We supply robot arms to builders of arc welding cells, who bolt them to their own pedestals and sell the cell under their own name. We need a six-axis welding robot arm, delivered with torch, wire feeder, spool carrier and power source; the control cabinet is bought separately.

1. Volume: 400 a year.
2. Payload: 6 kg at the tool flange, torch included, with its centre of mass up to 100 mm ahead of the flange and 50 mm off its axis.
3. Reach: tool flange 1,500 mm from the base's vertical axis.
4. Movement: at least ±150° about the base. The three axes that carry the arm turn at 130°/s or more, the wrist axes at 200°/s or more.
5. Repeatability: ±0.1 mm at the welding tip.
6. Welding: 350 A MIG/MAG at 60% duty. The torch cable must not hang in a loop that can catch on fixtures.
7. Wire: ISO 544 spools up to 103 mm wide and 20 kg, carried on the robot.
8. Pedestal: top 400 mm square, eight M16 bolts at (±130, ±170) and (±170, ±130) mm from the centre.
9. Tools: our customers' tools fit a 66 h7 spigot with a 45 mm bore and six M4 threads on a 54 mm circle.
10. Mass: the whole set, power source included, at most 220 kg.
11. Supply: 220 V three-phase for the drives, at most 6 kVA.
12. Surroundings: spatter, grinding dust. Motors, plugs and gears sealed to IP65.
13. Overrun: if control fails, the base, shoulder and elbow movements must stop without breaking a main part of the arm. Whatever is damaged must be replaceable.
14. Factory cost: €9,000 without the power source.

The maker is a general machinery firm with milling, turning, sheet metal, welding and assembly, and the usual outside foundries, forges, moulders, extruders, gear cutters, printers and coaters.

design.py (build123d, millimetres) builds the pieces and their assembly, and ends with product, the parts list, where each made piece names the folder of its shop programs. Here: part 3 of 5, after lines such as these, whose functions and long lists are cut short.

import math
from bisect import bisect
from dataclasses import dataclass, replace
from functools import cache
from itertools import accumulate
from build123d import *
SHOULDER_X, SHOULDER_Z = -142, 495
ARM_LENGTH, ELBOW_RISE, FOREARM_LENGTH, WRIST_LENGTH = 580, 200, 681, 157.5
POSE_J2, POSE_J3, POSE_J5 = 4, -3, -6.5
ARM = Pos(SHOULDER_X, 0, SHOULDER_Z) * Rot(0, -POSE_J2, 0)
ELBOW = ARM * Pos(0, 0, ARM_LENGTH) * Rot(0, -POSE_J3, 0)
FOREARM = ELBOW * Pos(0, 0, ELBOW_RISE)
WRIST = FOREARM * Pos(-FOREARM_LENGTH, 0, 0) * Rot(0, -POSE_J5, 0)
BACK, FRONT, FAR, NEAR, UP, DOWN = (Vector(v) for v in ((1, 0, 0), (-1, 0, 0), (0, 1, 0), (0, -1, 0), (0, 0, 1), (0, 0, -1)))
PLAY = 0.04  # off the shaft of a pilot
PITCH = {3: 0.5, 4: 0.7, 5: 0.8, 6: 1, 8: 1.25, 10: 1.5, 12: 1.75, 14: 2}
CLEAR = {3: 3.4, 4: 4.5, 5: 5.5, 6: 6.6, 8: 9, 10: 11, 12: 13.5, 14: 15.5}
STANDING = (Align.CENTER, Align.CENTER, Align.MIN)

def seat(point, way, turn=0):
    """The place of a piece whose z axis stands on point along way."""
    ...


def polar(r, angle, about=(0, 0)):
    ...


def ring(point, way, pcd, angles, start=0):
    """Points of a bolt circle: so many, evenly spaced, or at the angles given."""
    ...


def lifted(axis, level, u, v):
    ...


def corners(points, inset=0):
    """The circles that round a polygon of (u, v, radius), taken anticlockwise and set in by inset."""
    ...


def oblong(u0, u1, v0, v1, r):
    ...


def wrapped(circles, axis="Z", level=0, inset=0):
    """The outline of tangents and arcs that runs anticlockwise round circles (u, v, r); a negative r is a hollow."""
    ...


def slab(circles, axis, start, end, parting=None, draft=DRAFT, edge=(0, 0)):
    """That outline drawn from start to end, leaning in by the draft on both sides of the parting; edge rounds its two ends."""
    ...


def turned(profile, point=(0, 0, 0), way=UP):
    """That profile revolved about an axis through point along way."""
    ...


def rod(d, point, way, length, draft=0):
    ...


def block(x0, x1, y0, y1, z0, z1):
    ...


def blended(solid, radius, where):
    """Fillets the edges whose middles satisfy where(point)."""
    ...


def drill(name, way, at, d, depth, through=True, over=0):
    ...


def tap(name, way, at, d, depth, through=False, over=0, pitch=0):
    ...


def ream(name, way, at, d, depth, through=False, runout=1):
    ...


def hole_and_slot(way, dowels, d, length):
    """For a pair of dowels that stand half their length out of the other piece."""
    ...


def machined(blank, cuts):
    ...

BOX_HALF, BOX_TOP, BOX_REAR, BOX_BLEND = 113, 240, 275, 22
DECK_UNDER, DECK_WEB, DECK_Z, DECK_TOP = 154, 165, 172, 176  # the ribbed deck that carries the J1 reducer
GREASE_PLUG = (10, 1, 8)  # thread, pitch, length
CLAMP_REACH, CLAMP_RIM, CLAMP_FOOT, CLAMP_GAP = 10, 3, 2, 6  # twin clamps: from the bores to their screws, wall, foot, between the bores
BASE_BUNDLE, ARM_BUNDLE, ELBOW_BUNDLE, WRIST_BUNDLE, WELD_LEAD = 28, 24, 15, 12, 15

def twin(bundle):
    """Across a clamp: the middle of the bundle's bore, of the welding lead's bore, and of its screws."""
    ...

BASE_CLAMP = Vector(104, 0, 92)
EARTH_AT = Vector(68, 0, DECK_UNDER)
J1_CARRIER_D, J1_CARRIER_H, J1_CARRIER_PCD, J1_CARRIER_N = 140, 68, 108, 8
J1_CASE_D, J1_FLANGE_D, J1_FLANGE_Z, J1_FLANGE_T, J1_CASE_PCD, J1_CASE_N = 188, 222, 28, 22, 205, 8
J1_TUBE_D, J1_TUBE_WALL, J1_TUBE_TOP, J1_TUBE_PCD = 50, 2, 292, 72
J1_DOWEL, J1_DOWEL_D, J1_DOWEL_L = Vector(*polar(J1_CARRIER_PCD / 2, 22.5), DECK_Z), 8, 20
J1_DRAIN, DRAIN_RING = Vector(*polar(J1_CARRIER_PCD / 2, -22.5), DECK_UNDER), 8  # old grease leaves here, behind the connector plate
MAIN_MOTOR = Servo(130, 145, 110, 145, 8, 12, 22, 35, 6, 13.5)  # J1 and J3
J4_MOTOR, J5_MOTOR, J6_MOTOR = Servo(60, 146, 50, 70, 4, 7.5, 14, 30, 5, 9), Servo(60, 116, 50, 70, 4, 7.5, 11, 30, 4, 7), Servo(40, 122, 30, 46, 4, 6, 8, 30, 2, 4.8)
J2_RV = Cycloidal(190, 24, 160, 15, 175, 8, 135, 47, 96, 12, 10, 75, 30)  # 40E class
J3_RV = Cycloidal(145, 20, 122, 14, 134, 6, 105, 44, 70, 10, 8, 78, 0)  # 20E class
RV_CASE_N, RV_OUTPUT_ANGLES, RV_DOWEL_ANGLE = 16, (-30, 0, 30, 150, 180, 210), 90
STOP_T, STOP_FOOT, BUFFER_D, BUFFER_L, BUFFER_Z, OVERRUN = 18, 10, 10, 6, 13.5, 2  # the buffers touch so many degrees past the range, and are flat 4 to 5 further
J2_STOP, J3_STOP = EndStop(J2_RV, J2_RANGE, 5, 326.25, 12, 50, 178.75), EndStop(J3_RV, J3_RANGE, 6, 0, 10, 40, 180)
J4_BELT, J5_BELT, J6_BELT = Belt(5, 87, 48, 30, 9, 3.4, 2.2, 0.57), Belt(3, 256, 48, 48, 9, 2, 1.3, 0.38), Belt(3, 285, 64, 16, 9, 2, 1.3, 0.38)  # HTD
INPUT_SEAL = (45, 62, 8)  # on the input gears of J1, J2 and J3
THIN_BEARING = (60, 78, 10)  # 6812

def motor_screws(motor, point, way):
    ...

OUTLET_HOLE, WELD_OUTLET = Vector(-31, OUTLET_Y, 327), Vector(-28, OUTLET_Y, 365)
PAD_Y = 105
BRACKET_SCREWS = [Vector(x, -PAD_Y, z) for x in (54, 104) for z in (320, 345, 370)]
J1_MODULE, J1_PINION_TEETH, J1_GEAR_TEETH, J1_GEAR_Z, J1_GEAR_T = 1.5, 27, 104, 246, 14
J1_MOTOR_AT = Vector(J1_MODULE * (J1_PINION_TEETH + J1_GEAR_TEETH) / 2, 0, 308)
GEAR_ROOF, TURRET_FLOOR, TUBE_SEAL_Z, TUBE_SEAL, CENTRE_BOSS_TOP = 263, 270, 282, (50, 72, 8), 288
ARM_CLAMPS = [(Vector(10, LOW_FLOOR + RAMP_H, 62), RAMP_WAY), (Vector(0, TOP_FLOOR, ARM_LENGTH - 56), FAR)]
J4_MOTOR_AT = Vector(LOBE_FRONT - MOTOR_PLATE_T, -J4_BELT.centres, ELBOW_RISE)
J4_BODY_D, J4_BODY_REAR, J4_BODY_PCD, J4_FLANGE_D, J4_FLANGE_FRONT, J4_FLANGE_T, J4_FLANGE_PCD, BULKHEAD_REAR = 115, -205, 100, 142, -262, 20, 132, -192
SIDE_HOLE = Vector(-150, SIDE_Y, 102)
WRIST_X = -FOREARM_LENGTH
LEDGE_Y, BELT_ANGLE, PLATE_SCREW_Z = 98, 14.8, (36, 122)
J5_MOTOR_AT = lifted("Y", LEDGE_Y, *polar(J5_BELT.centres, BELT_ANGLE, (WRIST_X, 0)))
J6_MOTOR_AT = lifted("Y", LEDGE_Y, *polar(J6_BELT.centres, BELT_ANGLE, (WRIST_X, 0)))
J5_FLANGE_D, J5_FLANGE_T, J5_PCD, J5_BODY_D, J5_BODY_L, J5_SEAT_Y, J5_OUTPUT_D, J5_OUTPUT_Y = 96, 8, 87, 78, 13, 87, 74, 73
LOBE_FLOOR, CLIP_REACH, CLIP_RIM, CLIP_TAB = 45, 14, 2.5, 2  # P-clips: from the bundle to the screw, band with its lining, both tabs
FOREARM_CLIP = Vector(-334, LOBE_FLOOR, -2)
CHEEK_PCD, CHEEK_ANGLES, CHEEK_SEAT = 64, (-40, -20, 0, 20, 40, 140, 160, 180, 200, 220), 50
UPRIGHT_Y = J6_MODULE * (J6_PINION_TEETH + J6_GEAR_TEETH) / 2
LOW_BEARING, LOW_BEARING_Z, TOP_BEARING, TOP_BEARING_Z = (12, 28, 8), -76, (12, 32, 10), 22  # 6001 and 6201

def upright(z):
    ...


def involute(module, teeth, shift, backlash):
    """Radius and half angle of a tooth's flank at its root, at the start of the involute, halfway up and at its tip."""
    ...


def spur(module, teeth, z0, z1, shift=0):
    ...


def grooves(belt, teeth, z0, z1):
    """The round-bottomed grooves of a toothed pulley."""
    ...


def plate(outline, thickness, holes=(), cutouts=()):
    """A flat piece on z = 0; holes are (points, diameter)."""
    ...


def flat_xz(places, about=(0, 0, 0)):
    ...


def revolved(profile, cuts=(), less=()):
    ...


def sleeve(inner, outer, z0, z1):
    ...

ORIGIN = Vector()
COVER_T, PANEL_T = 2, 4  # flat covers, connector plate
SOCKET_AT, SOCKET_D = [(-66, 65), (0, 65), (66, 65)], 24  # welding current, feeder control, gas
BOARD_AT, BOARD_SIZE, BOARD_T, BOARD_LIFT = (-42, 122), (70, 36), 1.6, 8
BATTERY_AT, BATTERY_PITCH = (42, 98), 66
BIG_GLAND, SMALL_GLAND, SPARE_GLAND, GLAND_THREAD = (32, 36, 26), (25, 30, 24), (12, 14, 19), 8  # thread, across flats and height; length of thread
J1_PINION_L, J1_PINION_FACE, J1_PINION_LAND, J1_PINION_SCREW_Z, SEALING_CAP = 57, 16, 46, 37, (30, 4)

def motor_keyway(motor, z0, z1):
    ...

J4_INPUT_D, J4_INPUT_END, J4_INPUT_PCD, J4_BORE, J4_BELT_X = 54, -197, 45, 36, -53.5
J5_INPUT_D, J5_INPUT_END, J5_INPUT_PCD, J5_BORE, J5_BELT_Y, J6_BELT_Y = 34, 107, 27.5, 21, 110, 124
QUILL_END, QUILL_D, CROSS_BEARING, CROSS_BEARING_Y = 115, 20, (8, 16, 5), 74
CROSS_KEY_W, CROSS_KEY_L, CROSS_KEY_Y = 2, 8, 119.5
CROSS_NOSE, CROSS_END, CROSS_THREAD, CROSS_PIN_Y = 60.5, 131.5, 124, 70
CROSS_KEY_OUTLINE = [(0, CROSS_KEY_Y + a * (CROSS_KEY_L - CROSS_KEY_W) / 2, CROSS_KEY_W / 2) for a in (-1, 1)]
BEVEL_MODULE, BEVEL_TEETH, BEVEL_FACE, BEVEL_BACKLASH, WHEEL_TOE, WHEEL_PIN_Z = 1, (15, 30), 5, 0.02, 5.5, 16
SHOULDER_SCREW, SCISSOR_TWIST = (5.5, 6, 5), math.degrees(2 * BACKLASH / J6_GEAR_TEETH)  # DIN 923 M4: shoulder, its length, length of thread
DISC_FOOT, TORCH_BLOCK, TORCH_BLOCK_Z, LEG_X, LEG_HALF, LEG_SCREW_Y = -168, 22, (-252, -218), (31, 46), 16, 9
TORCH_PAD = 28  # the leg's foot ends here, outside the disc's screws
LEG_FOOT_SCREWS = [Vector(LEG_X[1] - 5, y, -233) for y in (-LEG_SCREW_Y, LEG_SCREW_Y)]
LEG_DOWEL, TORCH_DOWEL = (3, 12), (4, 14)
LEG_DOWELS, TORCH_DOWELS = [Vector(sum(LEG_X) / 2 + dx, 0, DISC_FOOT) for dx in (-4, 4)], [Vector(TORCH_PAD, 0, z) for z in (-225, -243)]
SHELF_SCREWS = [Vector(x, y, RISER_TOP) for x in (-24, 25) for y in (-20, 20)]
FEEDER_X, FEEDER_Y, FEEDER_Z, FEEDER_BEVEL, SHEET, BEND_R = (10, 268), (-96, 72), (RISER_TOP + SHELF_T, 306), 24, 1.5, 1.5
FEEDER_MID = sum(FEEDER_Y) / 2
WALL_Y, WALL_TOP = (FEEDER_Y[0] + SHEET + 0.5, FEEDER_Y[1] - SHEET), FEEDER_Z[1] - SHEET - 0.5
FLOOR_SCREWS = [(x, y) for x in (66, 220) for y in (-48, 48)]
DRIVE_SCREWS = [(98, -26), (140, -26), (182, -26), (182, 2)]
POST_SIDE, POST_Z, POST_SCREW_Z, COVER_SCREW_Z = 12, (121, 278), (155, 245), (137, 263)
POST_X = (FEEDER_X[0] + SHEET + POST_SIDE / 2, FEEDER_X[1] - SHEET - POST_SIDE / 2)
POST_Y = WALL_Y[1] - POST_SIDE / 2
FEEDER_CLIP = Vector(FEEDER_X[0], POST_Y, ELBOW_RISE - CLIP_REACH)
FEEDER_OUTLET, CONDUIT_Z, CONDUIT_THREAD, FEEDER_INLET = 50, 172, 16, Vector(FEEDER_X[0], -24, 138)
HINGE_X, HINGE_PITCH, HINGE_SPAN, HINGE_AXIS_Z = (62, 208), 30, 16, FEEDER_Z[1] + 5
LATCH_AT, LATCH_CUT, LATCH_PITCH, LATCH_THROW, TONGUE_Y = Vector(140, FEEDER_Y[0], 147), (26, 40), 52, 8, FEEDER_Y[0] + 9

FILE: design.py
def bent(path, thickness, radius, axis, start, end):
    """A strip of sheet whose outside follows path, turning left at each corner."""
    ways = [Vector(b[0] - a[0], b[1] - a[1]).normalized() for a, b in zip(path, path[1:])]
    lefts = [Vector(-w.Y, w.X) for w in ways]
    inward = [lefts[0], *((a + b) / (1 + a.dot(b)) for a, b in zip(lefts, lefts[1:])), lefts[-1]]
    outer, inner = [Vector(p) for p in path], [Vector(p) + n * thickness for p, n in zip(path, inward)]
    face = Face(Wire.make_polygon([lifted(axis, start, p.X, p.Y) for p in outer + inner[::-1]]))
    for line, r in ((outer, radius + thickness), (inner, radius)):
        face = face.fillet_2d(r, [face.vertices().sort_by_distance(lifted(axis, start, p.X, p.Y))[0] for p in line[1:-1]])
    return Solid.extrude(face, lifted(axis, end - start, 0, 0))


def wall_outline():
    """The feeder's end walls, in y and z."""
    (y0, y1), bevel = WALL_Y, FEEDER_BEVEL
    return [(y0, FEEDER_Z[0]), (y1, FEEDER_Z[0]), (y1, WALL_TOP - bevel), (y1 - bevel, WALL_TOP), (y0 + bevel, WALL_TOP), (y0, WALL_TOP - bevel)]


WALL_HOLES = [[(POST_Y, z, CLEAR[4]) for z in POST_SCREW_Z] + holes for holes in ([(0, ELBOW_RISE, FEEDER_OUTLET), (FEEDER_INLET.Y, FEEDER_INLET.Z, BIG_GLAND[0] + 0.5), (POST_Y, FEEDER_CLIP.Z, CLEAR[5])], [(0, CONDUIT_Z, CONDUIT_THREAD + 0.5)])]
FLOOR_HOLES = [(x, y, CLEAR[6]) for x, y in FLOOR_SCREWS + DRIVE_SCREWS] + [(p.X, p.Y, 12) for p in SHELF_SCREWS if p.X > FEEDER_X[0]]
TONGUE_SLOT = oblong(LATCH_AT.X - 8, LATCH_AT.X + 8, TONGUE_Y - 2.3, TONGUE_Y + 2.3, 1)


CHASSIS_PATH = [(FEEDER_X[0], WALL_TOP), (FEEDER_X[0], FEEDER_Z[0]), (FEEDER_X[1], FEEDER_Z[0]), (FEEDER_X[1], WALL_TOP)]


def make_feeder_chassis():
    x1, z0 = FEEDER_X[1], FEEDER_Z[0]
    with BuildPart() as chassis:
        add(bent(CHASSIS_PATH, SHEET, BEND_R, "Y", *WALL_Y))
        with BuildSketch(Plane.YZ):
            Polygon(*wall_outline(), align=None)
        extrude(amount=x1 + 1, mode=Mode.INTERSECT)
        add([rod(d, (x - 2, y, z), BACK, 4) for x, holes in zip(FEEDER_X, WALL_HOLES) for y, z, d in holes], mode=Mode.SUBTRACT)
        add([rod(d, (x, y, z0), UP, SHEET) for x, y, d in FLOOR_HOLES] + [slab(TONGUE_SLOT, "Z", z0, z0 + SHEET)], mode=Mode.SUBTRACT)
    return chassis.part


def hinge_screws(hand):
    return [(x + a * HINGE_PITCH / 2, FEEDER_MID + hand * HINGE_SPAN) for x in HINGE_X for a in (-1, 1)]


COVER_PATH = [(FEEDER_Y[1], FEEDER_Z[0]), (FEEDER_Y[1], FEEDER_Z[1] - FEEDER_BEVEL), (FEEDER_Y[1] - FEEDER_BEVEL, FEEDER_Z[1]), (FEEDER_MID + 1, FEEDER_Z[1])]
DOOR_PATH = [(2 * FEEDER_MID - y, z) for y, z in COVER_PATH[::-1]]
COVER_HOLES = [(x, z, CLEAR[4]) for x in POST_X for z in COVER_SCREW_Z]
LATCH_SCREWS = [(LATCH_AT.X, LATCH_AT.Z + a * LATCH_PITCH / 2) for a in (-1, 1)]
LATCH_OUTLINE = oblong(LATCH_AT.X - LATCH_CUT[0] / 2, LATCH_AT.X + LATCH_CUT[0] / 2, LATCH_AT.Z - LATCH_CUT[1] / 2, LATCH_AT.Z + LATCH_CUT[1] / 2, 2)


def make_feeder_cover():
    with BuildPart() as cover:
        add(bent(COVER_PATH, SHEET, BEND_R, "X", *FEEDER_X))
        add([rod(d, (x, FEEDER_Y[1], z), NEAR, SHEET) for x, z, d in COVER_HOLES] + [rod(CLEAR[4], (x, y, FEEDER_Z[1]), DOWN, SHEET) for x, y in hinge_screws(1)], mode=Mode.SUBTRACT)
    return cover.part


def make_feeder_door():
    with BuildPart() as door:
        add(bent(DOOR_PATH, SHEET, BEND_R, "X", *FEEDER_X))
        add([rod(CLEAR[3], (x, FEEDER_Y[0], z), FAR, SHEET) for x, z in LATCH_SCREWS] + [rod(CLEAR[4], (x, y, FEEDER_Z[1]), DOWN, SHEET) for x, y in hinge_screws(-1)], mode=Mode.SUBTRACT)
        add(slab(LATCH_OUTLINE, "Y", FEEDER_Y[0], FEEDER_Y[0] + SHEET), mode=Mode.SUBTRACT)
    return door.part


# ================================================================ spool carrier, drawn in the turret's frame
SPOOL_AT, BRACKET_T, GUIDE_ANGLE, GUIDE_LENGTH, GUIDE_TAB, GUIDE_HALF, GUIDE_T = (160, 497), 6, 45, 206, 165, 24, 6
BRACKET_Y = -PAD_Y - BRACKET_T
SPINDLE_PITCH, GUIDE_PATH = (-18, 18), [(-30, 0), (GUIDE_LENGTH, 0), (GUIDE_LENGTH, GUIDE_TAB)]
SPINDLE_SCREWS = [polar(r, GUIDE_ANGLE, SPOOL_AT) for r in SPINDLE_PITCH]
GUARD_R, GUARD_T, GUARD_Y, GUARD_DEPTH, GUARD_ARC, GUARD_PCD = 163, 4, -150, 96, (62, 335), 78
CONDUIT_OUT = 127  # along the guide's tab
DRIVE_PIN_R, DRIVE_PIN_D, DRIVE_PIN_ANGLE, DRIVE_LUG = 44.5, 10, 10, 7  # the hub's pin for ISO 544 spools; its lug passes a notch in the guard


def make_spool_bracket():
    outline = [(52, 315, 10), (108, 315, 10), (*SPOOL_AT, 46), (52, 372, 10)]
    return plate(outline, BRACKET_T, [(flat_xz(BRACKET_SCREWS), CLEAR[6]), (SPINDLE_SCREWS, CLEAR[8])])


def make_conduit_guide():
    with BuildPart() as guide:
        add(bent(GUIDE_PATH, GUIDE_T, GUIDE_T, "Y", -GUIDE_HALF, GUIDE_HALF))
        add([rod(CLEAR[8], (r, 0, 0), UP, GUIDE_T) for r in SPINDLE_PITCH] + [rod(CONDUIT_THREAD + 0.5, (GUIDE_LENGTH, 0, CONDUIT_OUT), FRONT, GUIDE_T)], mode=Mode.SUBTRACT)
    return guide.part


def make_guard_disc():
    with BuildPart() as disc:
        with BuildSketch():
            Circle(GUARD_R)
            add(Face(wrapped([(0, 0, 33), (*polar(DRIVE_PIN_R, DRIVE_PIN_ANGLE), DRIVE_LUG + 1)])), mode=Mode.SUBTRACT)
            with PolarLocations(GUARD_PCD / 2, 3, 90):
                Circle(CLEAR[4] / 2, mode=Mode.SUBTRACT)
        extrude(amount=GUARD_T)
    return disc.part


def make_guard_band():
    """Its strip is warmed in the oven to 160 C and wrapped round a form."""
    with BuildPart() as band:
        with BuildSketch(Plane.XZ):
            with Locations((GUARD_R - GUARD_T, 0)):
                Rectangle(GUARD_T, GUARD_DEPTH, align=(Align.MIN, Align.MIN))
        revolve(axis=Axis.Z, revolution_arc=GUARD_ARC[1] - GUARD_ARC[0])
    return band.part


# ================================================================ bought: fasteners, bearings, seals
HEADS = {"ISO4762": {3: (5.5, 3, 2.5), 4: (7, 4, 3), 5: (8.5, 5, 4), 6: (10, 6, 5), 8: (13, 8, 6), 10: (16, 10, 8), 12: (18, 12, 10)}, "ISO7380": {3: (5.7, 1.65, 2), 4: (7.6, 2.2, 2.5)}}


def hexagon(across, z0, z1):
    return Solid.extrude(Face(Wire.make_polygon([(*polar(across / math.sqrt(3), 60 * k), z0) for k in range(6)])), (0, 0, z1 - z0))


@cache
def make_screw(standard, d, length):
    if standard == "ISO4026":
        return revolved([(0, -length), (d / 2, -length, 0.12 * d), (d / 2, 0), (0, 0)], less=[hexagon(d / 2, -0.4 * length, 0)])
    head, high, key = HEADS[standard][d]
    crown = [(head / 2, high, 0.1 * high)] if standard == "ISO4762" else [(head / 2, 0.15 * high), (0.45 * head, 0.45 * high), (0.35 * head, 0.8 * high), (0.22 * head, high)]
    return revolved([(0, -length), (d / 2, -length, 0.3 * PITCH[d]), (d / 2, 0), (head / 2, 0), *crown, (0, high)], less=[hexagon(key, 0.45 * high, high)])


@cache
def make_dowel(d, length):
    return revolved([(0, 0), (d / 2, 0, 0.08 * d), (d / 2, length, 0.08 * d), (0, length)])


@cache
def make_nut(d, across, high):
    with BuildPart() as nut:
        add(hexagon(across, 0, high))
        Hole(d / 2)
    return nut.part


def make_cross_key():
    with BuildPart() as key:
        add(slab(CROSS_KEY_OUTLINE, "X", 2.8, 2.8 + CROSS_KEY_W))
    return key.part


@cache
def make_ring(size, outer):
    """One ring of a bearing."""
    d, big, wide = size
    step = 0.16 * (big - d)
    land, rim = (d / 2 + step, big / 2 - 1.3 * step) if big - d < 29 else (d / 2 + 6, big / 2 - 6)
    ridge = lambda gap: [(land + gap, 0.3 * wide + gap), (land + gap - 0.3 * step, 0.3 * wide + gap), (land + gap - 0.3 * step, 0.7 * wide - gap), (land + gap, 0.7 * wide - gap)]
    if outer:
        return revolved([(rim, 0), (big / 2, 0, 0.3), (big / 2, wide, 0.3), (rim, wide), (rim, wide - 0.6), (land + 0.05, wide - 0.6), *ridge(0.05)[::-1], (land + 0.05, 0.6), (rim, 0.6)])
    return revolved([(d / 2, 0, 0.3), (land, 0), *ridge(0), (land, wide), (d / 2, wide, 0.3)])


@cache
def make_seal(d, big, wide):
    r, rim = d / 2, big / 2
    return revolved([(r + 0.8, 0), (rim, 0, 0.4), (rim, wide), (rim - 1.4, wide), (rim - 1.4, 1.4), (r + 2.2, 1.4), (r + 2.2, wide - 1), (r + 0.6, wide - 1), (r, wide - 2)])


def make_grease_plug():
    d, _, length = GREASE_PLUG
    return revolved([(0, -length), (d / 2, -length, 0.6), (d / 2, 0), (0, 0)], less=[hexagon(5, -4, 0)])


def make_eye_bolt():
    with BuildPart() as bolt:
        add(turned([(0, -17), (5, -17, 0.6), (5, 0), (12.5, 0), (12.5, 4), (8, 9), (0, 9)]))
        with Locations((0, 0, 22.6)):
            Torus(17.5, 4.8, rotation=(90, 0, 0))
    return bolt.part


@cache
def make_buffer():
    return revolved([(0, -6), (2, -6, 0.3), (2, 0), (BUFFER_D / 2, 0), (BUFFER_D / 2, BUFFER_L, 1), (0, BUFFER_L)])


def make_shoulder_screw():
    d, length, tip = SHOULDER_SCREW
    return revolved([(0, -tip), (2, -tip, 0.3), (2, 0), (d / 2, 0), (d / 2, length), (4.25, length), (4.25, length + 2.4, 0.4), (0, length + 2.4)], less=[block(-5, 5, -0.6, 0.6, length + 1.2, length + 3)])

@cache
def make_gland(size, bundle):
    """It stands on z = 0; its insert closes on the bundle, or is blind."""
    d, across, high = size
    with BuildPart() as gland:
        add(turned([(0, -GLAND_THREAD), (d / 2, -GLAND_THREAD, 0.6), (d / 2, high, 0.08 * d), (0, high)]))
        add([hexagon(across, 0, 4), hexagon(across, 7, high - 6)])
        if bundle:
            Hole(bundle / 2)
    return gland.part


@cache
def make_end_bush(d, wall):
    """It is pushed into a tube's mouth, which lies on z = 0, and covers the edge with a round lip."""
    inner = d / 2 - wall
    return blended(turned([(inner - 0.5, -8), (inner, -8), (inner, 0), (d / 2 - 0.1, 0), (d / 2 - 0.1, 4), (inner - 0.5, 4)]), 0.48 * (wall + 0.4), lambda p: p.Z > 3.9)


@cache
def make_clip():
    """Its tabs lie on z = 0 about the screw, and the bundle runs along y."""
    r = WRIST_BUNDLE / 2 + CLIP_RIM
    with BuildPart() as clip:
        add([slab(oblong(-6, CLIP_REACH, -5.5, 5.5, 3), "Z", 0, CLIP_TAB), rod(2 * r - 0.2, (CLIP_REACH, -6, r), FAR, 12)])
        add(rod(WRIST_BUNDLE, (CLIP_REACH, -7, r), FAR, 14), mode=Mode.SUBTRACT)
        Hole(CLEAR[5] / 2, 3)
    return clip.part


@cache
def make_washer(d, big, thick):
    return revolved(sleeve(d, big, 0, thick))


def make_sealing_cap():
    r, high = SEALING_CAP[0] / 2, SEALING_CAP[1]
    return revolved([(0, 0), (r, 0), (r, high, 0.4), (r - 1.5, high), (r - 1.5, 1.5), (0, 1.5)])


@cache
def make_harness_clamp(bundle):
    """Its foot lies on z = 0; the bundle and the welding lead run along y, each in its own bore."""
    (first, second, reach), level = twin(bundle), bundle / 2 + CLAMP_RIM
    with BuildPart() as clamp:
        add(slab(oblong(-reach - 6, reach + 6, -7.5, 7.5, 4), "Z", 0, CLAMP_FOOT))
        add(slab(oblong(CLAMP_REACH - CLAMP_RIM - reach, reach - CLAMP_REACH + CLAMP_RIM, 0.5, 2 * level, 4), "Y", -7, 7))
        add([rod(d, (x, -8, level), FAR, 16) for x, d in ((first, bundle), (second, WELD_LEAD))], mode=Mode.SUBTRACT)
        with GridLocations(2 * reach, 1, 2, 1):
            Hole(CLEAR[5] / 2, 3)
    return clamp.part


LUG_T, LUG_TUBE, LUG_END = 1.7, 4.8, 15.75


def make_earth_lug():
    with BuildPart() as lug:
        add(slab(oblong(-4.25, 9.5, -4.25, 4.25, 4), "Z", 0, LUG_T))
        add(rod(LUG_TUBE, (LUG_END, 0, LUG_TUBE / 2 + 0.05), FRONT, 8))
        Hole(5.3 / 2, 3)
    return lug.part


# ================================================================ bought: servo motors, with the flange on z = 0 and the shaft up
SOCKETS, SOCKET_THREAD, SOCKET_H, PLUG_H, PLUG_NOSE = (-66, -104), 23, 19, 26, 30  # M23 power and encoder sockets
SMALL_SOCKETS, SMALL_THREAD, SMALL_SHOULDER, SMALL_SOCKET_H, SMALL_LEAD_H, SMALL_NOSE = (0.42, 0.82), 12, 2, 8, 11.5, 14  # M12 sockets of the small motors, at shares of their length


def is_main(motor):
    return motor.frame == MAIN_MOTOR.frame


@cache
def make_motor_case(motor):
    half, main = motor.frame / 2, is_main(motor)
    body_end, corner = -motor.length + (26 if main else 12), motor_screws(motor, ORIGIN, UP)
    with BuildPart() as case:
        add(slab(oblong(-half, half, -half, half, 0.13 * motor.frame), "Z", body_end, 0))
        add([slab([(p.X, p.Y, 1.15 * motor.screw), (1.6 * p.X, 1.6 * p.Y, 3 * motor.screw)], "Z", body_end, -motor.flange) for p in corner], mode=Mode.SUBTRACT)
        for z in (-motor.flange - 1, 0.62 * body_end):  # seams of the flange and the brake
            add(block(-half - 1, half + 1, -half - 1, half + 1, z, z + 1) - block(-half + 0.6, half - 0.6, -half + 0.6, half - 0.6, z, z + 1), mode=Mode.SUBTRACT)
        add(turned([(0, -motor.length), (0.4 * motor.frame, -motor.length, 0.03 * motor.frame), (0.42 * motor.frame, body_end), (0, body_end)]))
        add(turned([(0, 0), (motor.pilot / 2 - 0.01, 0), (motor.pilot / 2 - 0.01, 5 if main else 3, 0.4), (0, 5 if main else 3)]))
        add([rod(CLEAR[motor.screw], p, DOWN, motor.flange) for p in corner], mode=Mode.SUBTRACT)
        add(turned(rotor_profile(motor, 0.05)), mode=Mode.SUBTRACT)
        if main:
            add([turned([(0, -1), (15, -1), (15, 9), (SOCKET_THREAD / 2, 9), (SOCKET_THREAD / 2, SOCKET_H), (0, SOCKET_H)], (half, 0, z), BACK) for z in SOCKETS])
        else:
            socket = [(0, -1), (7.5, -1), (7.5, SMALL_SHOULDER), (SMALL_THREAD / 2, SMALL_SHOULDER), (SMALL_THREAD / 2, SMALL_SOCKET_H), (0, SMALL_SOCKET_H)]
            add([turned(socket, (half, 0, -f * motor.length), BACK) for f in SMALL_SOCKETS])
    return case.part


def rotor_profile(motor, gap):
    r, core, end = motor.shaft / 2 + gap, 0.27 * motor.frame + 8 * gap, -0.86 * motor.length - gap
    return [(0, end), (r, end), (r, -0.5 * motor.length - gap), (core, -0.5 * motor.length - gap), (core, -0.14 * motor.length + gap), (r, -0.14 * motor.length + gap), (r, motor.reach, 0.5), (0, motor.reach)]


@cache
def make_motor_rotor(motor):
    with BuildPart() as rotor:
        add(turned(rotor_profile(motor, 0)))
        add(slab([(0, z, motor.key / 2) for z in (8 + motor.key / 2, motor.reach - 2 - motor.key / 2)], "X", motor.key_top - motor.key, motor.key_top))
        if is_main(motor):
            add(rod(6, (0, 0, motor.reach), DOWN, 14), mode=Mode.SUBTRACT)
    return rotor.part


def make_motor_plug():
    """An angled plug; it stands on the socket's shoulder, and its lead leaves along +y."""
    with BuildPart() as plug:
        add(turned([(SOCKET_THREAD / 2, 0), (14, 0, 0.6), (14, 12, 0.6), (11, 12), (11, PLUG_H + 10, 3), (0, PLUG_H + 10), (0, SOCKET_H - 9), (SOCKET_THREAD / 2, SOCKET_H - 9)]))
        add(turned([(0, 0), (9.5, 0), (9.5, PLUG_NOSE - 8), (7, PLUG_NOSE), (0, PLUG_NOSE)], (0, 0, PLUG_H - 2), FAR))
    return plug.part


def make_small_plug():
    """The same for the small motors."""
    r, top, thread_top = SMALL_THREAD / 2, SMALL_LEAD_H + 4.5, SMALL_SOCKET_H - SMALL_SHOULDER
    with BuildPart() as plug:
        add(turned([(r, 0), (7.5, 0, 0.4), (7.5, thread_top + 1, 0.4), (r, thread_top + 1), (r, top, 1.5), (0, top), (0, thread_top), (r, thread_top)]))
        add(turned([(0, 0), (4.2, 0), (4.2, SMALL_NOSE - 5), (3.5, SMALL_NOSE), (0, SMALL_NOSE)], (0, 0, SMALL_LEAD_H), FAR))
    return plug.part


# The key takes the torque; the set screw bears on the key and keeps the pulley in line.
# motor, hub length, set screw and its height
MOTOR_PULLEYS = {J4_BELT: (J4_MOTOR, 7, 4, -9.5), J5_BELT: (J5_MOTOR, 0, 4, 0), J6_BELT: (J6_MOTOR, 7, 3, -9.5)}
SET_SCREW_L = 5


@cache
def make_motor_pulley(belt):
    """Flanged, with its belt's middle on z = 0."""
    (motor, hub, screw, screw_z), rim, half = MOTOR_PULLEYS[belt], belt.radius(belt.driver) - belt.under, belt.width / 2 + 0.6
    shaft, r = motor.shaft, motor.key_top + SET_SCREW_L
    hub_profile = [(shaft / 2, -half - 1 - hub), (r, -half - 1 - hub), (r, -half - 1)] if hub else [(shaft / 2, -half - 1)]
    profile = [*hub_profile, (max(rim + 2.5, r + 0.5), -half - 1), (max(rim + 2.5, r + 0.5), -half), (rim, -half), (rim, half), (rim + 2.5, half), (rim + 2.5, half + 1), (shaft / 2, half + 1)]
    return revolved(profile, less=[*grooves(belt, belt.driver, -half, half), rod(screw, (0, 0, screw_z), BACK, 40), motor_keyway(motor, -20, 20)])


def belt_point(belt, s, h):
    """The point s along the loop from the far side of the driven pulley, h outside the pitch line."""
    r1, r2, c = belt.radius(belt.driven), belt.radius(belt.driver), belt.centres
    loop, a = belt.teeth * belt.pitch, math.acos((r1 - r2) / c)
    s %= loop
    s, hand = (s, 1) if s <= loop / 2 else (loop - s, -1)
    wrap, run = r1 * (math.pi - a), c * math.sin(a)
    if s < wrap:
        x, y = polar(r1 + h, 180 - math.degrees(s / r1))
    elif s < wrap + run:
        x, y = polar(s - wrap, math.degrees(a) - 90, polar(r1 + h, math.degrees(a)))
    else:
        x, y = polar(r2 + h, math.degrees((loop / 2 - s) / r2), (c, 0))
    return x, hand * y, -belt.width / 2


@cache
def make_belt(belt):
    """Round the driven pulley at the origin and the motor's pulley on +x."""
    tooth = [(-0.42, 0), (-0.2, 0.85), (0.2, 0.85), (0.42, 0)]
    inside = [belt_point(belt, k * belt.pitch + u * belt.groove, 0.06 - belt.under - f * belt.depth) for k in range(belt.teeth) for u, f in tooth]
    back = wrapped([(0, 0, belt.radius(belt.driven)), (belt.centres, 0, belt.radius(belt.driver))], "Z", -belt.width / 2, -0.27 * belt.pitch)
    with BuildPart() as loop:
        extrude(Face(back, [Wire.make_polygon(inside)]), amount=belt.width, dir=UP)
    return loop.part


# ================================================================ bought: reducers and bevel gears
O_RING_CORD, GROOVE_DEPTH, RV_O_RING_Z = 2, 1.6, -6


def o_ring_groove(d, z):
    return turned(sleeve(d - 2 * GROOVE_DEPTH, d + 2, z - 1.3, z + 1.3))


@cache
def make_o_ring(d):
    with BuildPart() as seal:
        Torus(d / 2 + O_RING_CORD / 2, O_RING_CORD / 2)
    return seal.part


J1_O_RING_Z, J1_CASE_TOP = J1_FLANGE_Z + J1_FLANGE_T + 7, J1_CARRIER_H - 2
J1_CARRIER_TAPS = [tap("carrier screws", DOWN, ring(ORIGIN, DOWN, J1_CARRIER_PCD, J1_CARRIER_N), 10, 20)]


def make_j1_case():
    r, rim, top = J1_CASE_D / 2 - PLAY / 2, J1_FLANGE_D / 2, J1_FLANGE_Z + J1_FLANGE_T
    inner = J1_CARRIER_D / 2
    profile = [(inner + 0.1, 9), (r, 9, 1), (r, J1_FLANGE_Z), (rim, J1_FLANGE_Z, 1), (rim, top, 1), (r, top), (r, J1_CASE_TOP, 1), (inner + 0.1, J1_CASE_TOP), (inner + 0.1, 52), (inner - 6, 52), (inner - 6, 24), (inner + 0.1, 24)]
    return revolved(profile, [drill("screw holes", DOWN, ring((0, 0, J1_FLANGE_Z), DOWN, J1_CASE_PCD, J1_CASE_N, 180 / J1_CASE_N), CLEAR[8], J1_FLANGE_T)], [o_ring_groove(J1_CASE_D, J1_O_RING_Z)])


def make_j1_carrier():
    r = J1_CARRIER_D / 2 - PLAY / 2
    profile = [(27, 0), (r, 0, 0.5), (r, 23.9), (r - 6.1, 23.9), (r - 6.1, 52.1), (r, 52.1), (r, J1_CARRIER_H, 1), (30.05, J1_CARRIER_H), (30.05, 40), (27, 40)]
    return revolved(profile, [*J1_CARRIER_TAPS, ream("dowel", DOWN, J1_DOWEL - UP * DECK_Z, J1_DOWEL_D, J1_DOWEL_L / 2), drill("grease way", DOWN, J1_DRAIN - UP * DECK_UNDER, 6, J1_CARRIER_H)])


def make_j1_centre_gear():
    low, high, top = (z - DECK_Z for z in (J1_GEAR_Z, J1_GEAR_Z + J1_GEAR_T, GEAR_ROOF))
    with BuildPart() as gear:
        add(spur(J1_MODULE, J1_GEAR_TEETH, low, high))
        add(turned([(0, 40.05), (30, 40.05), (30, high), (32.5, high), (32.5, top), (30, top), (30, top + THIN_BEARING[2], 0.5), (0, top + THIN_BEARING[2])]))
        Hole(J1_TUBE_D / 2 + 1)
    return gear.part


def rv_taps(rv):
    return [tap("output screws", UP, ring((0, 0, rv.output_z), UP, rv.output_pcd, RV_OUTPUT_ANGLES), rv.output_screw, 2 * rv.output_screw)]


@cache
def make_rv_case(rv):
    r, rim, inner, top = rv.spigot / 2 - PLAY / 2, rv.flange / 2, rv.output / 2, rv.output_z - 7
    profile = [(inner - 12, -rv.spigot_l), (r, -rv.spigot_l, 1), (r, 0), (rim, 0, 0.5), (rim, rv.flange_t, 1), (r, rv.flange_t), (r, top, 1), (inner + 0.1, top), (inner + 0.1, 16), (inner - 18, 16), (inner - 18, -4), (inner - 12, -4)]
    return revolved(profile, [drill("screw holes", UP, ring((0, 0, rv.flange_t), UP, rv.pcd, RV_CASE_N, 180 / RV_CASE_N), CLEAR[rv.screw], rv.flange_t)], [o_ring_groove(rv.spigot, RV_O_RING_Z)])


@cache
def make_rv_output(rv):
    r, back = rv.output / 2 - PLAY / 2, -rv.spigot_l - 4
    profile = [(15.1, back), (r - 12.1, back, 1), (r - 12.1, -4.1), (r - 18.1, -4.1), (r - 18.1, 16.1), (r, 16.1), (r, rv.output_z, 0.5), (15.1, rv.output_z)]
    return revolved(profile, [*rv_taps(rv), ream("dowel", UP, ring((0, 0, rv.output_z), UP, rv.output_pcd, [RV_DOWEL_ANGLE]), rv.dowel, 12)])


def input_gear_end(rv):
    return rv.seat_y - rv.motor_y + 18


@cache
def make_rv_input_gear(rv):
    """Heights from the motor's flange; a draw screw holds it on the keyed shaft."""
    end, hub, shaft = input_gear_end(rv), INPUT_SEAL[0] / 2, MAIN_MOTOR.reach
    profile = [(11, 5.5, 0.5), (hub, 5.5, 0.5), (hub, 24, 1), (17, 24), (17, 25), (15, 25), (15, end, 1), (3.3, end), (3.3, shaft), (11, shaft)]
    return revolved(profile, less=[motor_keyway(MAIN_MOTOR, 5, shaft)])


J4_BODY_TAPS = [tap("body screws", UP, ring((0, 0, J4_BODY_REAR), UP, J4_BODY_PCD, 8, 22.5), 5, 9)]
J4_INPUT_TAPS = [tap("input screws", UP, ring((0, 0, J4_INPUT_END), UP, J4_INPUT_PCD, 6), 4, 7)]
J4_FLANGE_REAR = J4_FLANGE_FRONT + J4_FLANGE_T


# heights of the J4 unit are x of the forearm, those of the J5 unit y
def make_j4_body():
    r = J4_BODY_D / 2 - PLAY / 2
    return revolved([(22.1, J4_FLANGE_FRONT + 8), (48, J4_FLANGE_FRONT + 8), (48, J4_FLANGE_REAR + 0.1), (r, J4_FLANGE_REAR + 0.1), (r, J4_BODY_REAR, 0.8), (22.1, J4_BODY_REAR)], J4_BODY_TAPS)


def make_j4_output():
    r = J4_FLANGE_D / 2 - PLAY / 2
    profile = [(22.1, J4_FLANGE_FRONT), (r, J4_FLANGE_FRONT, 0.5), (r, J4_FLANGE_REAR, 0.5), (48.1, J4_FLANGE_REAR), (48.1, J4_FLANGE_FRONT + 7.9), (22.1, J4_FLANGE_FRONT + 7.9)]
    return revolved(profile, [drill("screw holes", UP, ring((0, 0, J4_FLANGE_REAR), UP, J4_FLANGE_PCD, 12, 15), CLEAR[5], J4_FLANGE_T)])


def make_j4_input():
    r, step = J4_INPUT_D / 2 - PLAY / 2, J4_BODY_REAR + 0.1
    return revolved([(J4_BORE / 2, J4_FLANGE_FRONT + 1), (22, J4_FLANGE_FRONT + 1), (22, step), (r, step), (r, J4_INPUT_END, 0.4), (J4_BORE / 2, J4_INPUT_END)], J4_INPUT_TAPS)


J5_OUTPUT_TAPS = [tap("output screws", DOWN, ring((0, 0, J5_OUTPUT_Y), DOWN, CHEEK_PCD, CHEEK_ANGLES), 4, 8.5)]
J5_INPUT_TAPS = [tap("input screws", UP, ring((0, 0, J5_INPUT_END), UP, J5_INPUT_PCD, 6), 3, 5.5)]


def make_j5_body():
    r, face, end = J5_BODY_D / 2 - PLAY / 2, J5_SEAT_Y - J5_FLANGE_T, J5_SEAT_Y + J5_BODY_L
    profile = [(J5_OUTPUT_D / 2 + 0.1, face), (J5_FLANGE_D / 2, face, 0.5), (J5_FLANGE_D / 2, J5_SEAT_Y), (r, J5_SEAT_Y), (r, end, 0.8), (13.1, end), (13.1, J5_SEAT_Y - 1), (J5_OUTPUT_D / 2 + 0.1, J5_SEAT_Y - 1)]
    return revolved(profile, [drill("screw holes", DOWN, ring((0, 0, face), DOWN, J5_PCD, 8, 22.5), CLEAR[3], J5_FLANGE_T)])


def make_j5_output():
    r = J5_OUTPUT_D / 2 - PLAY / 2
    return revolved([(13.1, J5_OUTPUT_Y), (r, J5_OUTPUT_Y, 0.4), (r, J5_SEAT_Y - 1.1), (13.1, J5_SEAT_Y - 1.1)], J5_OUTPUT_TAPS)


def make_j5_input():
    r, step = J5_INPUT_D / 2 - PLAY / 2, J5_SEAT_Y + J5_BODY_L + 0.1
    return revolved([(J5_BORE / 2, J5_OUTPUT_Y + 2), (13, J5_OUTPUT_Y + 2), (13, step), (r, step), (r, J5_INPUT_END, 0.3), (J5_BORE / 2, J5_INPUT_END)], J5_INPUT_TAPS)


@cache
def make_bevel(teeth, mate, bore_d, hub_d, toe, hub_end, pin, pin_z, first_tooth):
    """A straight bevel gear with its apex at the origin."""
    cone, length = math.atan2(teeth, mate), BEVEL_MODULE * math.hypot(teeth, mate) / 2
    virtual, small = teeth / math.cos(cone), 1 - BEVEL_FACE / length
    lift = lambda h: (length * math.sin(cone) + h * math.cos(cone), length * math.cos(cone) - h * math.sin(cone))
    tip, heel = lift(BEVEL_MODULE), lift(-2 * BEVEL_MODULE)
    flank = involute(BEVEL_MODULE, virtual, 0, BEVEL_BACKLASH / 2)
    flank = [*dict.fromkeys(flank), (flank[-1][0] + 0.3, flank[-1][1] * 0.7)]
    gap = [polar(r, hand * (180 / virtual - a)) for hand, run in ((1, flank), (-1, flank[::-1])) for r, a in run]
    gap = [Vector(lift(u - virtual * BEVEL_MODULE / 2)[0], v, lift(u - virtual * BEVEL_MODULE / 2)[1]) for u, v in gap]
    cutter = Solid.make_loft([Wire.make_polygon([p * f for p in gap]) for f in (small - 0.08, 1.06)], ruled=True)
    profile = [(bore_d / 2, toe), (lift(-1.5)[0] * small, toe), (tip[0] * small, tip[1] * small), tip, heel, (hub_d / 2, heel[1]), (hub_d / 2, hub_end), (bore_d / 2, hub_end)]
    return revolved(profile, less=[*(cutter.rotate(Axis.Z, first_tooth + 360 * (k + 0.5) / teeth) for k in range(teeth)), rod(pin, (-20, 0, pin_z), BACK, 40)])


CROSS_TURN = -BELT_ANGLE  # the cross shaft's key looks along the J6 belt


def make_bevel_pinion():
    return make_bevel(*BEVEL_TEETH, 6, 12, 11, CROSS_BEARING_Y - UPRIGHT_Y, 2, CROSS_PIN_Y - UPRIGHT_Y, 270 - CROSS_TURN - POSE_J5)


def make_bevel_wheel():
    return make_bevel(*BEVEL_TEETH[::-1], 12, 18, WHEEL_TOE, TOP_BEARING_Z, 3, WHEEL_PIN_Z, 0)


# ================================================================ bought: connectors and battery
def make_multipole(port, contacts):
    """contacts: for each field of the insert its middle, its columns and rows, their pitches, and the pins' diameter."""
    _, (w, h), (across, up) = port
    with BuildPart() as housing:
        add(slab(oblong(-across / 2 - 5, across / 2 + 5, -21.5, 21.5, 4), "Z", 0, 4))
        add(slab(oblong(-w / 2 - 4, w / 2 + 4, -21, 21, 5), "Z", 4, 28, edge=(0, 1)))
        add(slab(oblong(-w / 2 + 1, w / 2 - 1, -h / 2 + 1, h / 2 - 1, 3), "Z", -16, 0))
        add(slab(oblong(-w / 2 + 2, w / 2 - 2, -15, 15, 3), "Z", 16, 28), mode=Mode.SUBTRACT)
        for middle, counts, pitches, d in contacts:
            with Locations((middle, 0, 16)), GridLocations(*pitches, *counts):
                Cylinder(d / 2, 8, align=STANDING)
        with GridLocations(across, up, 2, 2):
            Hole(CLEAR[4] / 2, 5)
    return housing.part


POWER_CONTACTS = [(-22, (3, 3), (14.7, 9), 4), (14.7, (4, 3), (7.35, 9), 2.5), (36.7, (3, 4), (4.5, 6), 1.6)]  # 9 x 40 A, 12 x 16 A, 12 x 10 A
ENCODER_CONTACTS = [(0, (7, 6), (6, 4.5), 1.6)]
SOCKET_IN, SOCKET_OUT = -22, 46


def make_panel_coupling():
    return revolved([(0, SOCKET_IN), (8, SOCKET_IN), (8, -14), (SOCKET_D / 2, -14), (SOCKET_D / 2, 0), (17, 0), (17, 6, 1), (13, 6), (13, 30), (9, SOCKET_OUT), (0, SOCKET_OUT)])


def make_board_post():
    with BuildPart() as post:
        add(hexagon(5.5, 0, BOARD_LIFT))
        add(rod(3, ORIGIN, DOWN, PANEL_T))
        add(rod(3, (0, 0, BOARD_LIFT), DOWN, 6), mode=Mode.SUBTRACT)
    return post.part


def make_battery():
    with BuildPart() as pack:
        add(slab(oblong(-38, 38, -9, 9, 3), "Z", 0, 2))
        add(slab(oblong(-28, 28, -9, 9, 2), "Z", 2, 19, edge=(0, 1.5)))
        with GridLocations(BATTERY_PITCH, 1, 2, 1):
            Hole(CLEAR[3] / 2, 3)
    return pack.part


def make_conduit_coupling():
    return revolved([(2, -12), (CONDUIT_THREAD / 2, -12), (CONDUIT_THREAD / 2, 0), (11, 0), (11, 5, 1), (8, 5), (7.5, 20), (2, 20)])


# ================================================================ bought: torch
NECK_TOP, NECK_BEND, NECK_R, NECK_ANGLE, NECK_RUN, NOZZLE_L, TORCH_INLET = -372, -380, 70, 22, 46, 88, -172
NECK_WAY = Vector(math.sin(math.radians(NECK_ANGLE)), 0, -math.cos(math.radians(NECK_ANGLE)))
BEND_END = Vector(NECK_R * (1 + NECK_WAY.Z), 0, NECK_BEND - NECK_R * NECK_WAY.X)
NOZZLE_AT = BEND_END + NECK_WAY * NECK_RUN
TORCH_TAPS = [tap("leg screws", BACK, [Vector(TORCH_PAD, p.Y, p.Z) for p in LEG_FOOT_SCREWS], 4, 14)]


def make_torch_body():
    with BuildPart() as body:
        add(turned([(0, -345), (14, -345), (14, -340), (17, -337), (17, -333), (13, -330), (13, -325), (20, -320), (20, -218), (14, -216), (14, -198, 2), (8, -196), (8, TORCH_INLET, 1), (0, TORCH_INLET)]))
        add(slab(oblong(-TORCH_BLOCK, TORCH_BLOCK, -21, 21, 5), "Z", *TORCH_BLOCK_Z))
        add(rod(12, (-10, -21, -234), NEAR, 4))
        add(block(TORCH_BLOCK, TORCH_PAD, -LEG_HALF, LEG_HALF, *TORCH_BLOCK_Z))
    return machined(body.part, [*TORCH_TAPS, *hole_and_slot(BACK, TORCH_DOWELS, *TORCH_DOWEL)])


def make_shock_sensor():
    with BuildPart() as sensor:
        add(hexagon(48, -306, -268))
        add(rod(40, (0, 0, -306), UP, 38), mode=Mode.SUBTRACT)
    return sensor.part


def make_neck_nut():
    return revolved([(8, NECK_TOP), (19, NECK_TOP, 1.5), (19, -360), (18, -359), (19, -358), (19, -345, 1.5), (8, -345)])


def make_torch_neck():
    with BuildPart() as neck:
        with BuildLine() as path:
            Line((0, 0, -345), (0, 0, NECK_BEND))
            TangentArc((0, 0, NECK_BEND), BEND_END, tangent=DOWN)
            Line(BEND_END, NOZZLE_AT + NECK_WAY * 30)
        with BuildSketch(Plane.XY.offset(-345)):
            Circle(8)
            Circle(2.5, mode=Mode.SUBTRACT)
        sweep(path=path.line)
    return neck.part


def make_gas_nozzle():
    return revolved([(8, 0), (10.5, 0, 0.8), (10.5, NOZZLE_L - 14), (9.5, NOZZLE_L), (7.5, NOZZLE_L), (7.5, 36), (3, 36), (3, NOZZLE_L - 2), (0.6, NOZZLE_L - 2), (0.6, 30), (8, 30)])


# ================================================================ bought: wire drive, hinges, latch, spool
DRIVE_FOOT, DRIVE_INLET, DRIVE_TERMINALS = FEEDER_Z[0] + SHEET, 150, 56


def make_wire_drive():
    """Foot, roll plate with two pairs of rolls, gear motor, gas valve and torch socket."""
    with BuildPart() as drive:
        add(slab(oblong(88, 192, -36, 36, 5), "Z", DRIVE_FOOT, DRIVE_FOOT + 5))
        add(slab(oblong(54, DRIVE_INLET, DRIVE_FOOT + 5, 250, 8), "Y", 8, 18))
        add([rod(30, (x, 8, ELBOW_RISE + dz), NEAR, 14) for x in (84, 120) for dz in (-15.5, 15.5)])
        add([block(x, x + 12, -10, 8, ELBOW_RISE - 12, ELBOW_RISE + 12) for x in (54, DRIVE_INLET - 12)])
        add(turned([(0, 16), (17, 16, 1), (17, 40), (10, 44), (10, 54), (0, 54)], (0, 0, ELBOW_RISE), BACK))
        add(slab(oblong(82, 142, 170, 240, 10), "Y", 18, 62, edge=(0, 3)))
        add(rod(56, (142, 39, 212), BACK, 76))
        add(block(DRIVE_TERMINALS, 80, FEEDER_INLET.Y - 14, 10, FEEDER_INLET.Z - 14, FEEDER_INLET.Z + 14))
        add([rod(CLEAR[6], (x, y, DRIVE_FOOT), UP, 5) for x, y in DRIVE_SCREWS], mode=Mode.SUBTRACT)
    return drive.part


def leaf_taps(hand):
    return [tap("leaf screws", DOWN, [(a * HINGE_PITCH / 2, hand * HINGE_SPAN, -5) for a in (-1, 1)], 4, 5, through=True)]


@cache
def make_hinge_leaf(hand):
    """About its pin: the fixed leaf carries the pin and the outer knuckles."""
    with BuildPart() as leaf:
        add(slab(oblong(-26, 26, *sorted((5.5 * hand, 25 * hand)), 2), "Z", -5, 0))
        for x0, x1 in ((-26, -10), (10, 26)) if hand > 0 else ((-9.8, 9.8),):
            add([rod(9.6, (x0, 0, 0), BACK, x1 - x0), block(x0, x1, *sorted((0, 8 * hand)), -4.5, 0)])
        add(rod(4 if hand > 0 else 4.1, (-12, 0, 0), BACK, 24), mode=Mode.ADD if hand > 0 else Mode.SUBTRACT)
    return machined(leaf.part, leaf_taps(hand))


LATCH_TAPS = [tap("latch screws", NEAR, [(0, SHEET, z - LATCH_AT.Z) for _, z in LATCH_SCREWS], 3, 4.5, through=True)]
TONGUE_IN, TONGUE_LEAD_IN = TONGUE_Y - FEEDER_Y[0], 2.6


def make_latch_case():
    w, h = LATCH_CUT
    with BuildPart() as case:
        add(slab(oblong(-w / 2 + 0.3, w / 2 - 0.3, -h / 2 + 0.3, h / 2 - 0.3, 2), "Y", -1.5, SHEET))
        add(slab(oblong(-15, 15, -30, 30, 2), "Y", SHEET, 14))
        add([block(-9, 9, -2, TONGUE_IN + 1.6, -8.1, 8.1 + LATCH_THROW), block(-7.1, 7.1, TONGUE_IN - 1.6, TONGUE_IN + 1.6, -31, 0)], mode=Mode.SUBTRACT)
    return machined(case.part, LATCH_TAPS)


def make_latch_slider():
    with BuildPart() as slider:
        add(block(-8.9, 8.9, 0, TONGUE_IN + 1.5, -8.1, 8.1))
        with BuildSketch(Plane.YZ):  # the tongue, whose lead-in lifts it over the floor's edge
            tip, outer, inner = FEEDER_Z[0] - 2 - LATCH_AT.Z, TONGUE_IN - 1.5, TONGUE_IN + 1.5
            Polygon((outer, tip), (inner - TONGUE_LEAD_IN, tip), (inner, tip + TONGUE_LEAD_IN), (inner, 0), (outer, 0), align=None)
        extrude(amount=7, both=True)
        add(block(-7, 7, 0, 4, -4, 4), mode=Mode.SUBTRACT)
    return slider.part


# heights of the spool's pieces are measured from the bracket's outer face
SPINDLE_BASE, SPOOL_FROM, SPOOL_W, SPOOL_R, SPOOL_BORE, SPOOL_THREAD = BRACKET_Y - GUARD_Y, 50, 100, 133, 50.5, 50
HUB_THREAD_FROM, HUB_END = SPOOL_FROM + 98, SPOOL_FROM + 115  # for ISO 544 spools, 100 to 103 wide
SPINDLE_TAPS = [tap("bracket screws", DOWN, [(*polar(r, GUIDE_ANGLE), 0) for r in SPINDLE_PITCH], 8, 16), tap("guard screws", UP, ring((0, 0, SPINDLE_BASE), UP, GUARD_PCD, 3, 90), 4, 8)]


def make_spool_spindle():
    end = SPOOL_FROM + SPOOL_W
    return revolved([(0, 0), (45, 0, 1), (45, SPINDLE_BASE, 1), (15, SPINDLE_BASE), (15, SPOOL_FROM - 4), (10, SPOOL_FROM - 4), (10, end - 20), (14, end - 20), (14, end - 12), (0, end - 12)], SPINDLE_TAPS)


def make_spool_hub():
    end, r, pin = SPOOL_FROM + SPOOL_W, SPOOL_THREAD / 2, polar(DRIVE_PIN_R, DRIVE_PIN_ANGLE)
    with BuildPart() as hub:
        add(turned([(0, SPOOL_FROM - 4), (r, SPOOL_FROM - 4), (r, HUB_END, 1), (0, HUB_END)]))
        add([slab([(0, 0, 32), (*pin, DRIVE_LUG)], "Z", SPOOL_FROM - 4, SPOOL_FROM), rod(DRIVE_PIN_D, (*pin, SPOOL_FROM), UP, 12)])
        add(turned([(0, 0), (10.05, 0), (10.05, end - 20), (16, end - 20), (16, HUB_END), (0, HUB_END)]), mode=Mode.SUBTRACT)
    return hub.part


def make_spool_nut():
    end, r = SPOOL_FROM + SPOOL_W, SPOOL_THREAD / 2
    return revolved([(r, end), (33, end), (33, HUB_END + 5, 2), (0, HUB_END + 5), (0, HUB_END + 2), (r, HUB_END + 2)])


def make_spool():
    z0, z1 = SPOOL_FROM, SPOOL_FROM + SPOOL_W
    with BuildPart() as spool:
        add(turned([(72, z0), (SPOOL_R, z0), (SPOOL_R, z0 + 6), (78, z0 + 6), (78, z1 - 6), (SPOOL_R, z1 - 6), (SPOOL_R, z1), (SPOOL_R - 4, z1), (SPOOL_R - 4, z1 - 3), (84, z1 - 3), (84, z1), (72, z1)]))
        add(turned(sleeve(SPOOL_BORE, SPOOL_BORE + 8, z0, z1)))
        with PolarLocations(0, 18):
            add(block(83, SPOOL_R - 3, -1.2, 1.2, z1 - 4, z1))
        with PolarLocations(0, 6, DRIVE_PIN_ANGLE):
            add(block(SPOOL_BORE / 2 + 2, 74, -1.5, 1.5, z0, z1 - 8))
        pin = (*polar(DRIVE_PIN_R, DRIVE_PIN_ANGLE), z0)
        add(rod(DRIVE_PIN_D + 6, pin, UP, 16))
        add(rod(DRIVE_PIN_D + 0.5, pin, UP, 14), mode=Mode.SUBTRACT)
    return spool.part


# ================================================================ bought: power source, from its front near corner on the floor
WELDER = Pos(602, -148, 0) * Rot(0, 0, 17)
WELDER_L, WELDER_W, WELDER_FOOT, WELDER_TOP, WELDER_BAND = 550, 270, 30, 452, 34
WELDER_SOCKETS = [(45, 78), (135, 78), (225, 78)]


def make_welder_case():
    side = [(14, WELDER_FOOT, 1), (WELDER_L, WELDER_FOOT, 1), (WELDER_L, WELDER_TOP - WELDER_BAND, 1), (0, WELDER_TOP - WELDER_BAND, 1), (0, 140, 20)]
    with BuildPart() as case:
        add(slab(corners(side), "Y", 0, WELDER_W))
        add(block(-1, 24, 2, WELDER_W - 2, WELDER_FOOT + 2, WELDER_TOP), mode=Mode.SUBTRACT)
        add([block(70, 170, y, y + 2, 60, 330) for y in (0, WELDER_W - 2)], mode=Mode.SUBTRACT)
    return case.part


def make_welder_grille():
    with BuildPart() as grille:
        add(block(70, 170, 0, 2, 60, 330))
        add([block(75, 165, 0, 1, z, z + 4) for z in range(67, 320, 9)], mode=Mode.SUBTRACT)
    return grille.part


def make_welder_front():
    with BuildPart() as front:
        add(block(16, 24, 2, WELDER_W - 2, WELDER_FOOT + 2, WELDER_TOP - WELDER_BAND))
        add(block(8, 24, 2, WELDER_W - 2, 324, WELDER_TOP - 2))
        add([slab(corners([(0, z, 2), (17, z + 4, 2), (17, z + 26, 2), (0, z + 12, 2)]), "Y", 2, WELDER_W - 2) for z in range(128, 310, 34)])
        add([block(5, 9, 148, 240, z, z + 44) for z in (342, 394)])
        add([rod(26, (9, y, 368), FRONT, 20, 8) for y in (48, 98)] + [rod(9, (9, y, 420), FRONT, 4) for y in (52, 84, 116)])
        add([turned([(0, 0), (20, 0), (20, 12), (14, 14), (12, 56), (0, 56)], (17, y, z), FRONT) for y, z in WELDER_SOCKETS])
    return front.part


def make_welder_top():
    with BuildPart() as top:
        add(block(0, WELDER_L, 0, WELDER_W, WELDER_TOP - WELDER_BAND, WELDER_TOP))
        add(block(-1, 24, 2, WELDER_W - 2, WELDER_TOP - WELDER_BAND, WELDER_TOP - 2), mode=Mode.SUBTRACT)
        add([rod(9, (x, y, WELDER_TOP - 17), way, 2) for x in (54, 280, 508) for y, way in ((0, NEAR), (WELDER_W, FAR))])
    return top.part


def make_welder_handle():
    outer, inner = [(-104, 0, 1), (104, 0, 1), (68, 62, 14), (-68, 62, 14)], [(-80, -9, 1), (80, -9, 1), (80, 4, 4), (58, 48, 8), (-58, 48, 8), (-80, 4, 4)]
    with BuildPart() as handle:
        add(slab(corners(outer), "X", -12, 12))
        add(slab(corners(inner), "X", -13, 13), mode=Mode.SUBTRACT)
    return handle.part


def make_welder_foot():
    with BuildPart() as foot:
        add(slab(oblong(-24, 24, -20, 20, 5), "Z", 0, WELDER_FOOT, parting=WELDER_FOOT, draft=4))
    return foot.part


# ================================================================ places
J2_AXIS, J5_AXIS = Vector(SHOULDER_X, 0, SHOULDER_Z), Vector(WRIST_X, 0, 0)
J1_UNIT, J1_DRIVE = Pos(0, 0, DECK_Z), seat(J1_MOTOR_AT, DOWN, 180)
J2_CASE, J2_OUTPUT, J2_DRIVE = seat(J2_AXIS + FAR * J2_RV.seat_y, FAR), ARM * seat(FAR * J2_RV.seat_y, FAR), seat(J2_AXIS + FAR * J2_RV.motor_y, FAR)

J3_CASE, J3_OUTPUT, J3_DRIVE = ELBOW * seat(FAR * J3_RV.seat_y, FAR), ARM * seat((0, J3_RV.seat_y, ARM_LENGTH), FAR), ELBOW * seat(FAR * J3_RV.motor_y, FAR, 180)
J4_UNIT, J5_UNIT, CROSS = FOREARM * seat(ORIGIN, BACK), FOREARM * seat(J5_AXIS, FAR), FOREARM * seat(J5_AXIS, FAR, CROSS_TURN)
J4_INPUT, J5_INPUT, UPRIGHT = J4_UNIT * Rot(0, 0, 180), J5_UNIT * Rot(0, 0, -BELT_ANGLE), WRIST * Pos(upright(0))
J4_DRIVE, J5_DRIVE, J6_DRIVE = ELBOW * seat(J4_MOTOR_AT, BACK, -90), FOREARM * seat(J5_MOTOR_AT, FAR, 90), FOREARM * seat(J6_MOTOR_AT, FAR, 90)
J4_PULLEY_AT = ELBOW * seat((J4_BELT_X, J4_MOTOR_AT.Y, ELBOW_RISE), BACK, 180 + 180 / J4_BELT.driver)
J5_PULLEY_AT = FOREARM * seat((J5_MOTOR_AT.X, J5_BELT_Y, J5_MOTOR_AT.Z), FAR, -BELT_ANGLE)
J6_PULLEY_AT = FOREARM * seat((J6_MOTOR_AT.X, J6_BELT_Y, J6_MOTOR_AT.Z), FAR, CROSS_TURN + 180 / J6_BELT.driver)
J4_ROTOR, J5_ROTOR, J6_ROTOR = J4_PULLEY_AT * Pos(0, 0, J4_MOTOR_AT.X - J4_BELT_X), J5_PULLEY_AT * Pos(0, 0, LEDGE_Y - J5_BELT_Y), J6_PULLEY_AT * Pos(0, 0, LEDGE_Y - J6_BELT_Y)
J1_PINION_AT = Pos(J1_MOTOR_AT.X, 0, J1_GEAR_Z - 1)
PANEL_AT, SPOOL = seat((BOX_REAR, 0, 0), BACK), seat((SPOOL_AT[0], BRACKET_Y, SPOOL_AT[1]), NEAR)
GUIDE = seat((SPOOL_AT[0], -PAD_Y + GUIDE_T, SPOOL_AT[1]), NEAR, GUIDE_ANGLE)
COUPLINGS = [GUIDE * seat((GUIDE_LENGTH, 0, CONDUIT_OUT), BACK), ELBOW * seat((FEEDER_X[1], 0, CONDUIT_Z), BACK)]
HINGES = [ELBOW * Pos(x, FEEDER_MID, HINGE_AXIS_Z) for x in HINGE_X]
CLAMPS = [seat(BASE_CLAMP, DOWN, 90), *(ARM * seat(*place) for place in ARM_CLAMPS)]
EARTH = seat(EARTH_AT, DOWN)
CLIPS = [ELBOW * seat(FEEDER_CLIP, FRONT, -90), FOREARM * seat(FOREARM_CLIP, FAR, 180)]
STOPS = {stop: case * Pos(0, 0, stop.rv.flange_t) * Rot(0, 0, stop.middle) for stop, case in ((J2_STOP, J2_CASE), (J3_STOP, J3_CASE))}
RING_GEAR_AT, SCISSOR_AT = (WRIST * Rot(0, 0, hand * SCISSOR_TWIST) for hand in (-1, 1))
# each gland's place, and the thickness of the sheet that it stands on
HARNESS_GLANDS = [(seat(OUTLET_HOLE + FAR * COVER_T, FAR), COVER_T), (ELBOW * seat(FEEDER_INLET + BACK * SHEET, BACK), SHEET)]
LEAD_GLANDS = [(seat(WELD_OUTLET + FAR * COVER_T, FAR), COVER_T), (ELBOW * seat(SIDE_HOLE + FAR * COVER_T, FAR), COVER_T)]


def plug_places(drive, turn):
    return [drive * seat((MAIN_MOTOR.frame / 2 + 9, 0, z), BACK, turn) for z in SOCKETS]


PLUGS = plug_places(J1_DRIVE, 90) + plug_places(J2_DRIVE, -90) + plug_places(J3_DRIVE, -40)
SMALL_DRIVES = [(J4_DRIVE, J4_MOTOR, -90), (J5_DRIVE, J5_MOTOR, 155), (J6_DRIVE, J6_MOTOR, 155)]
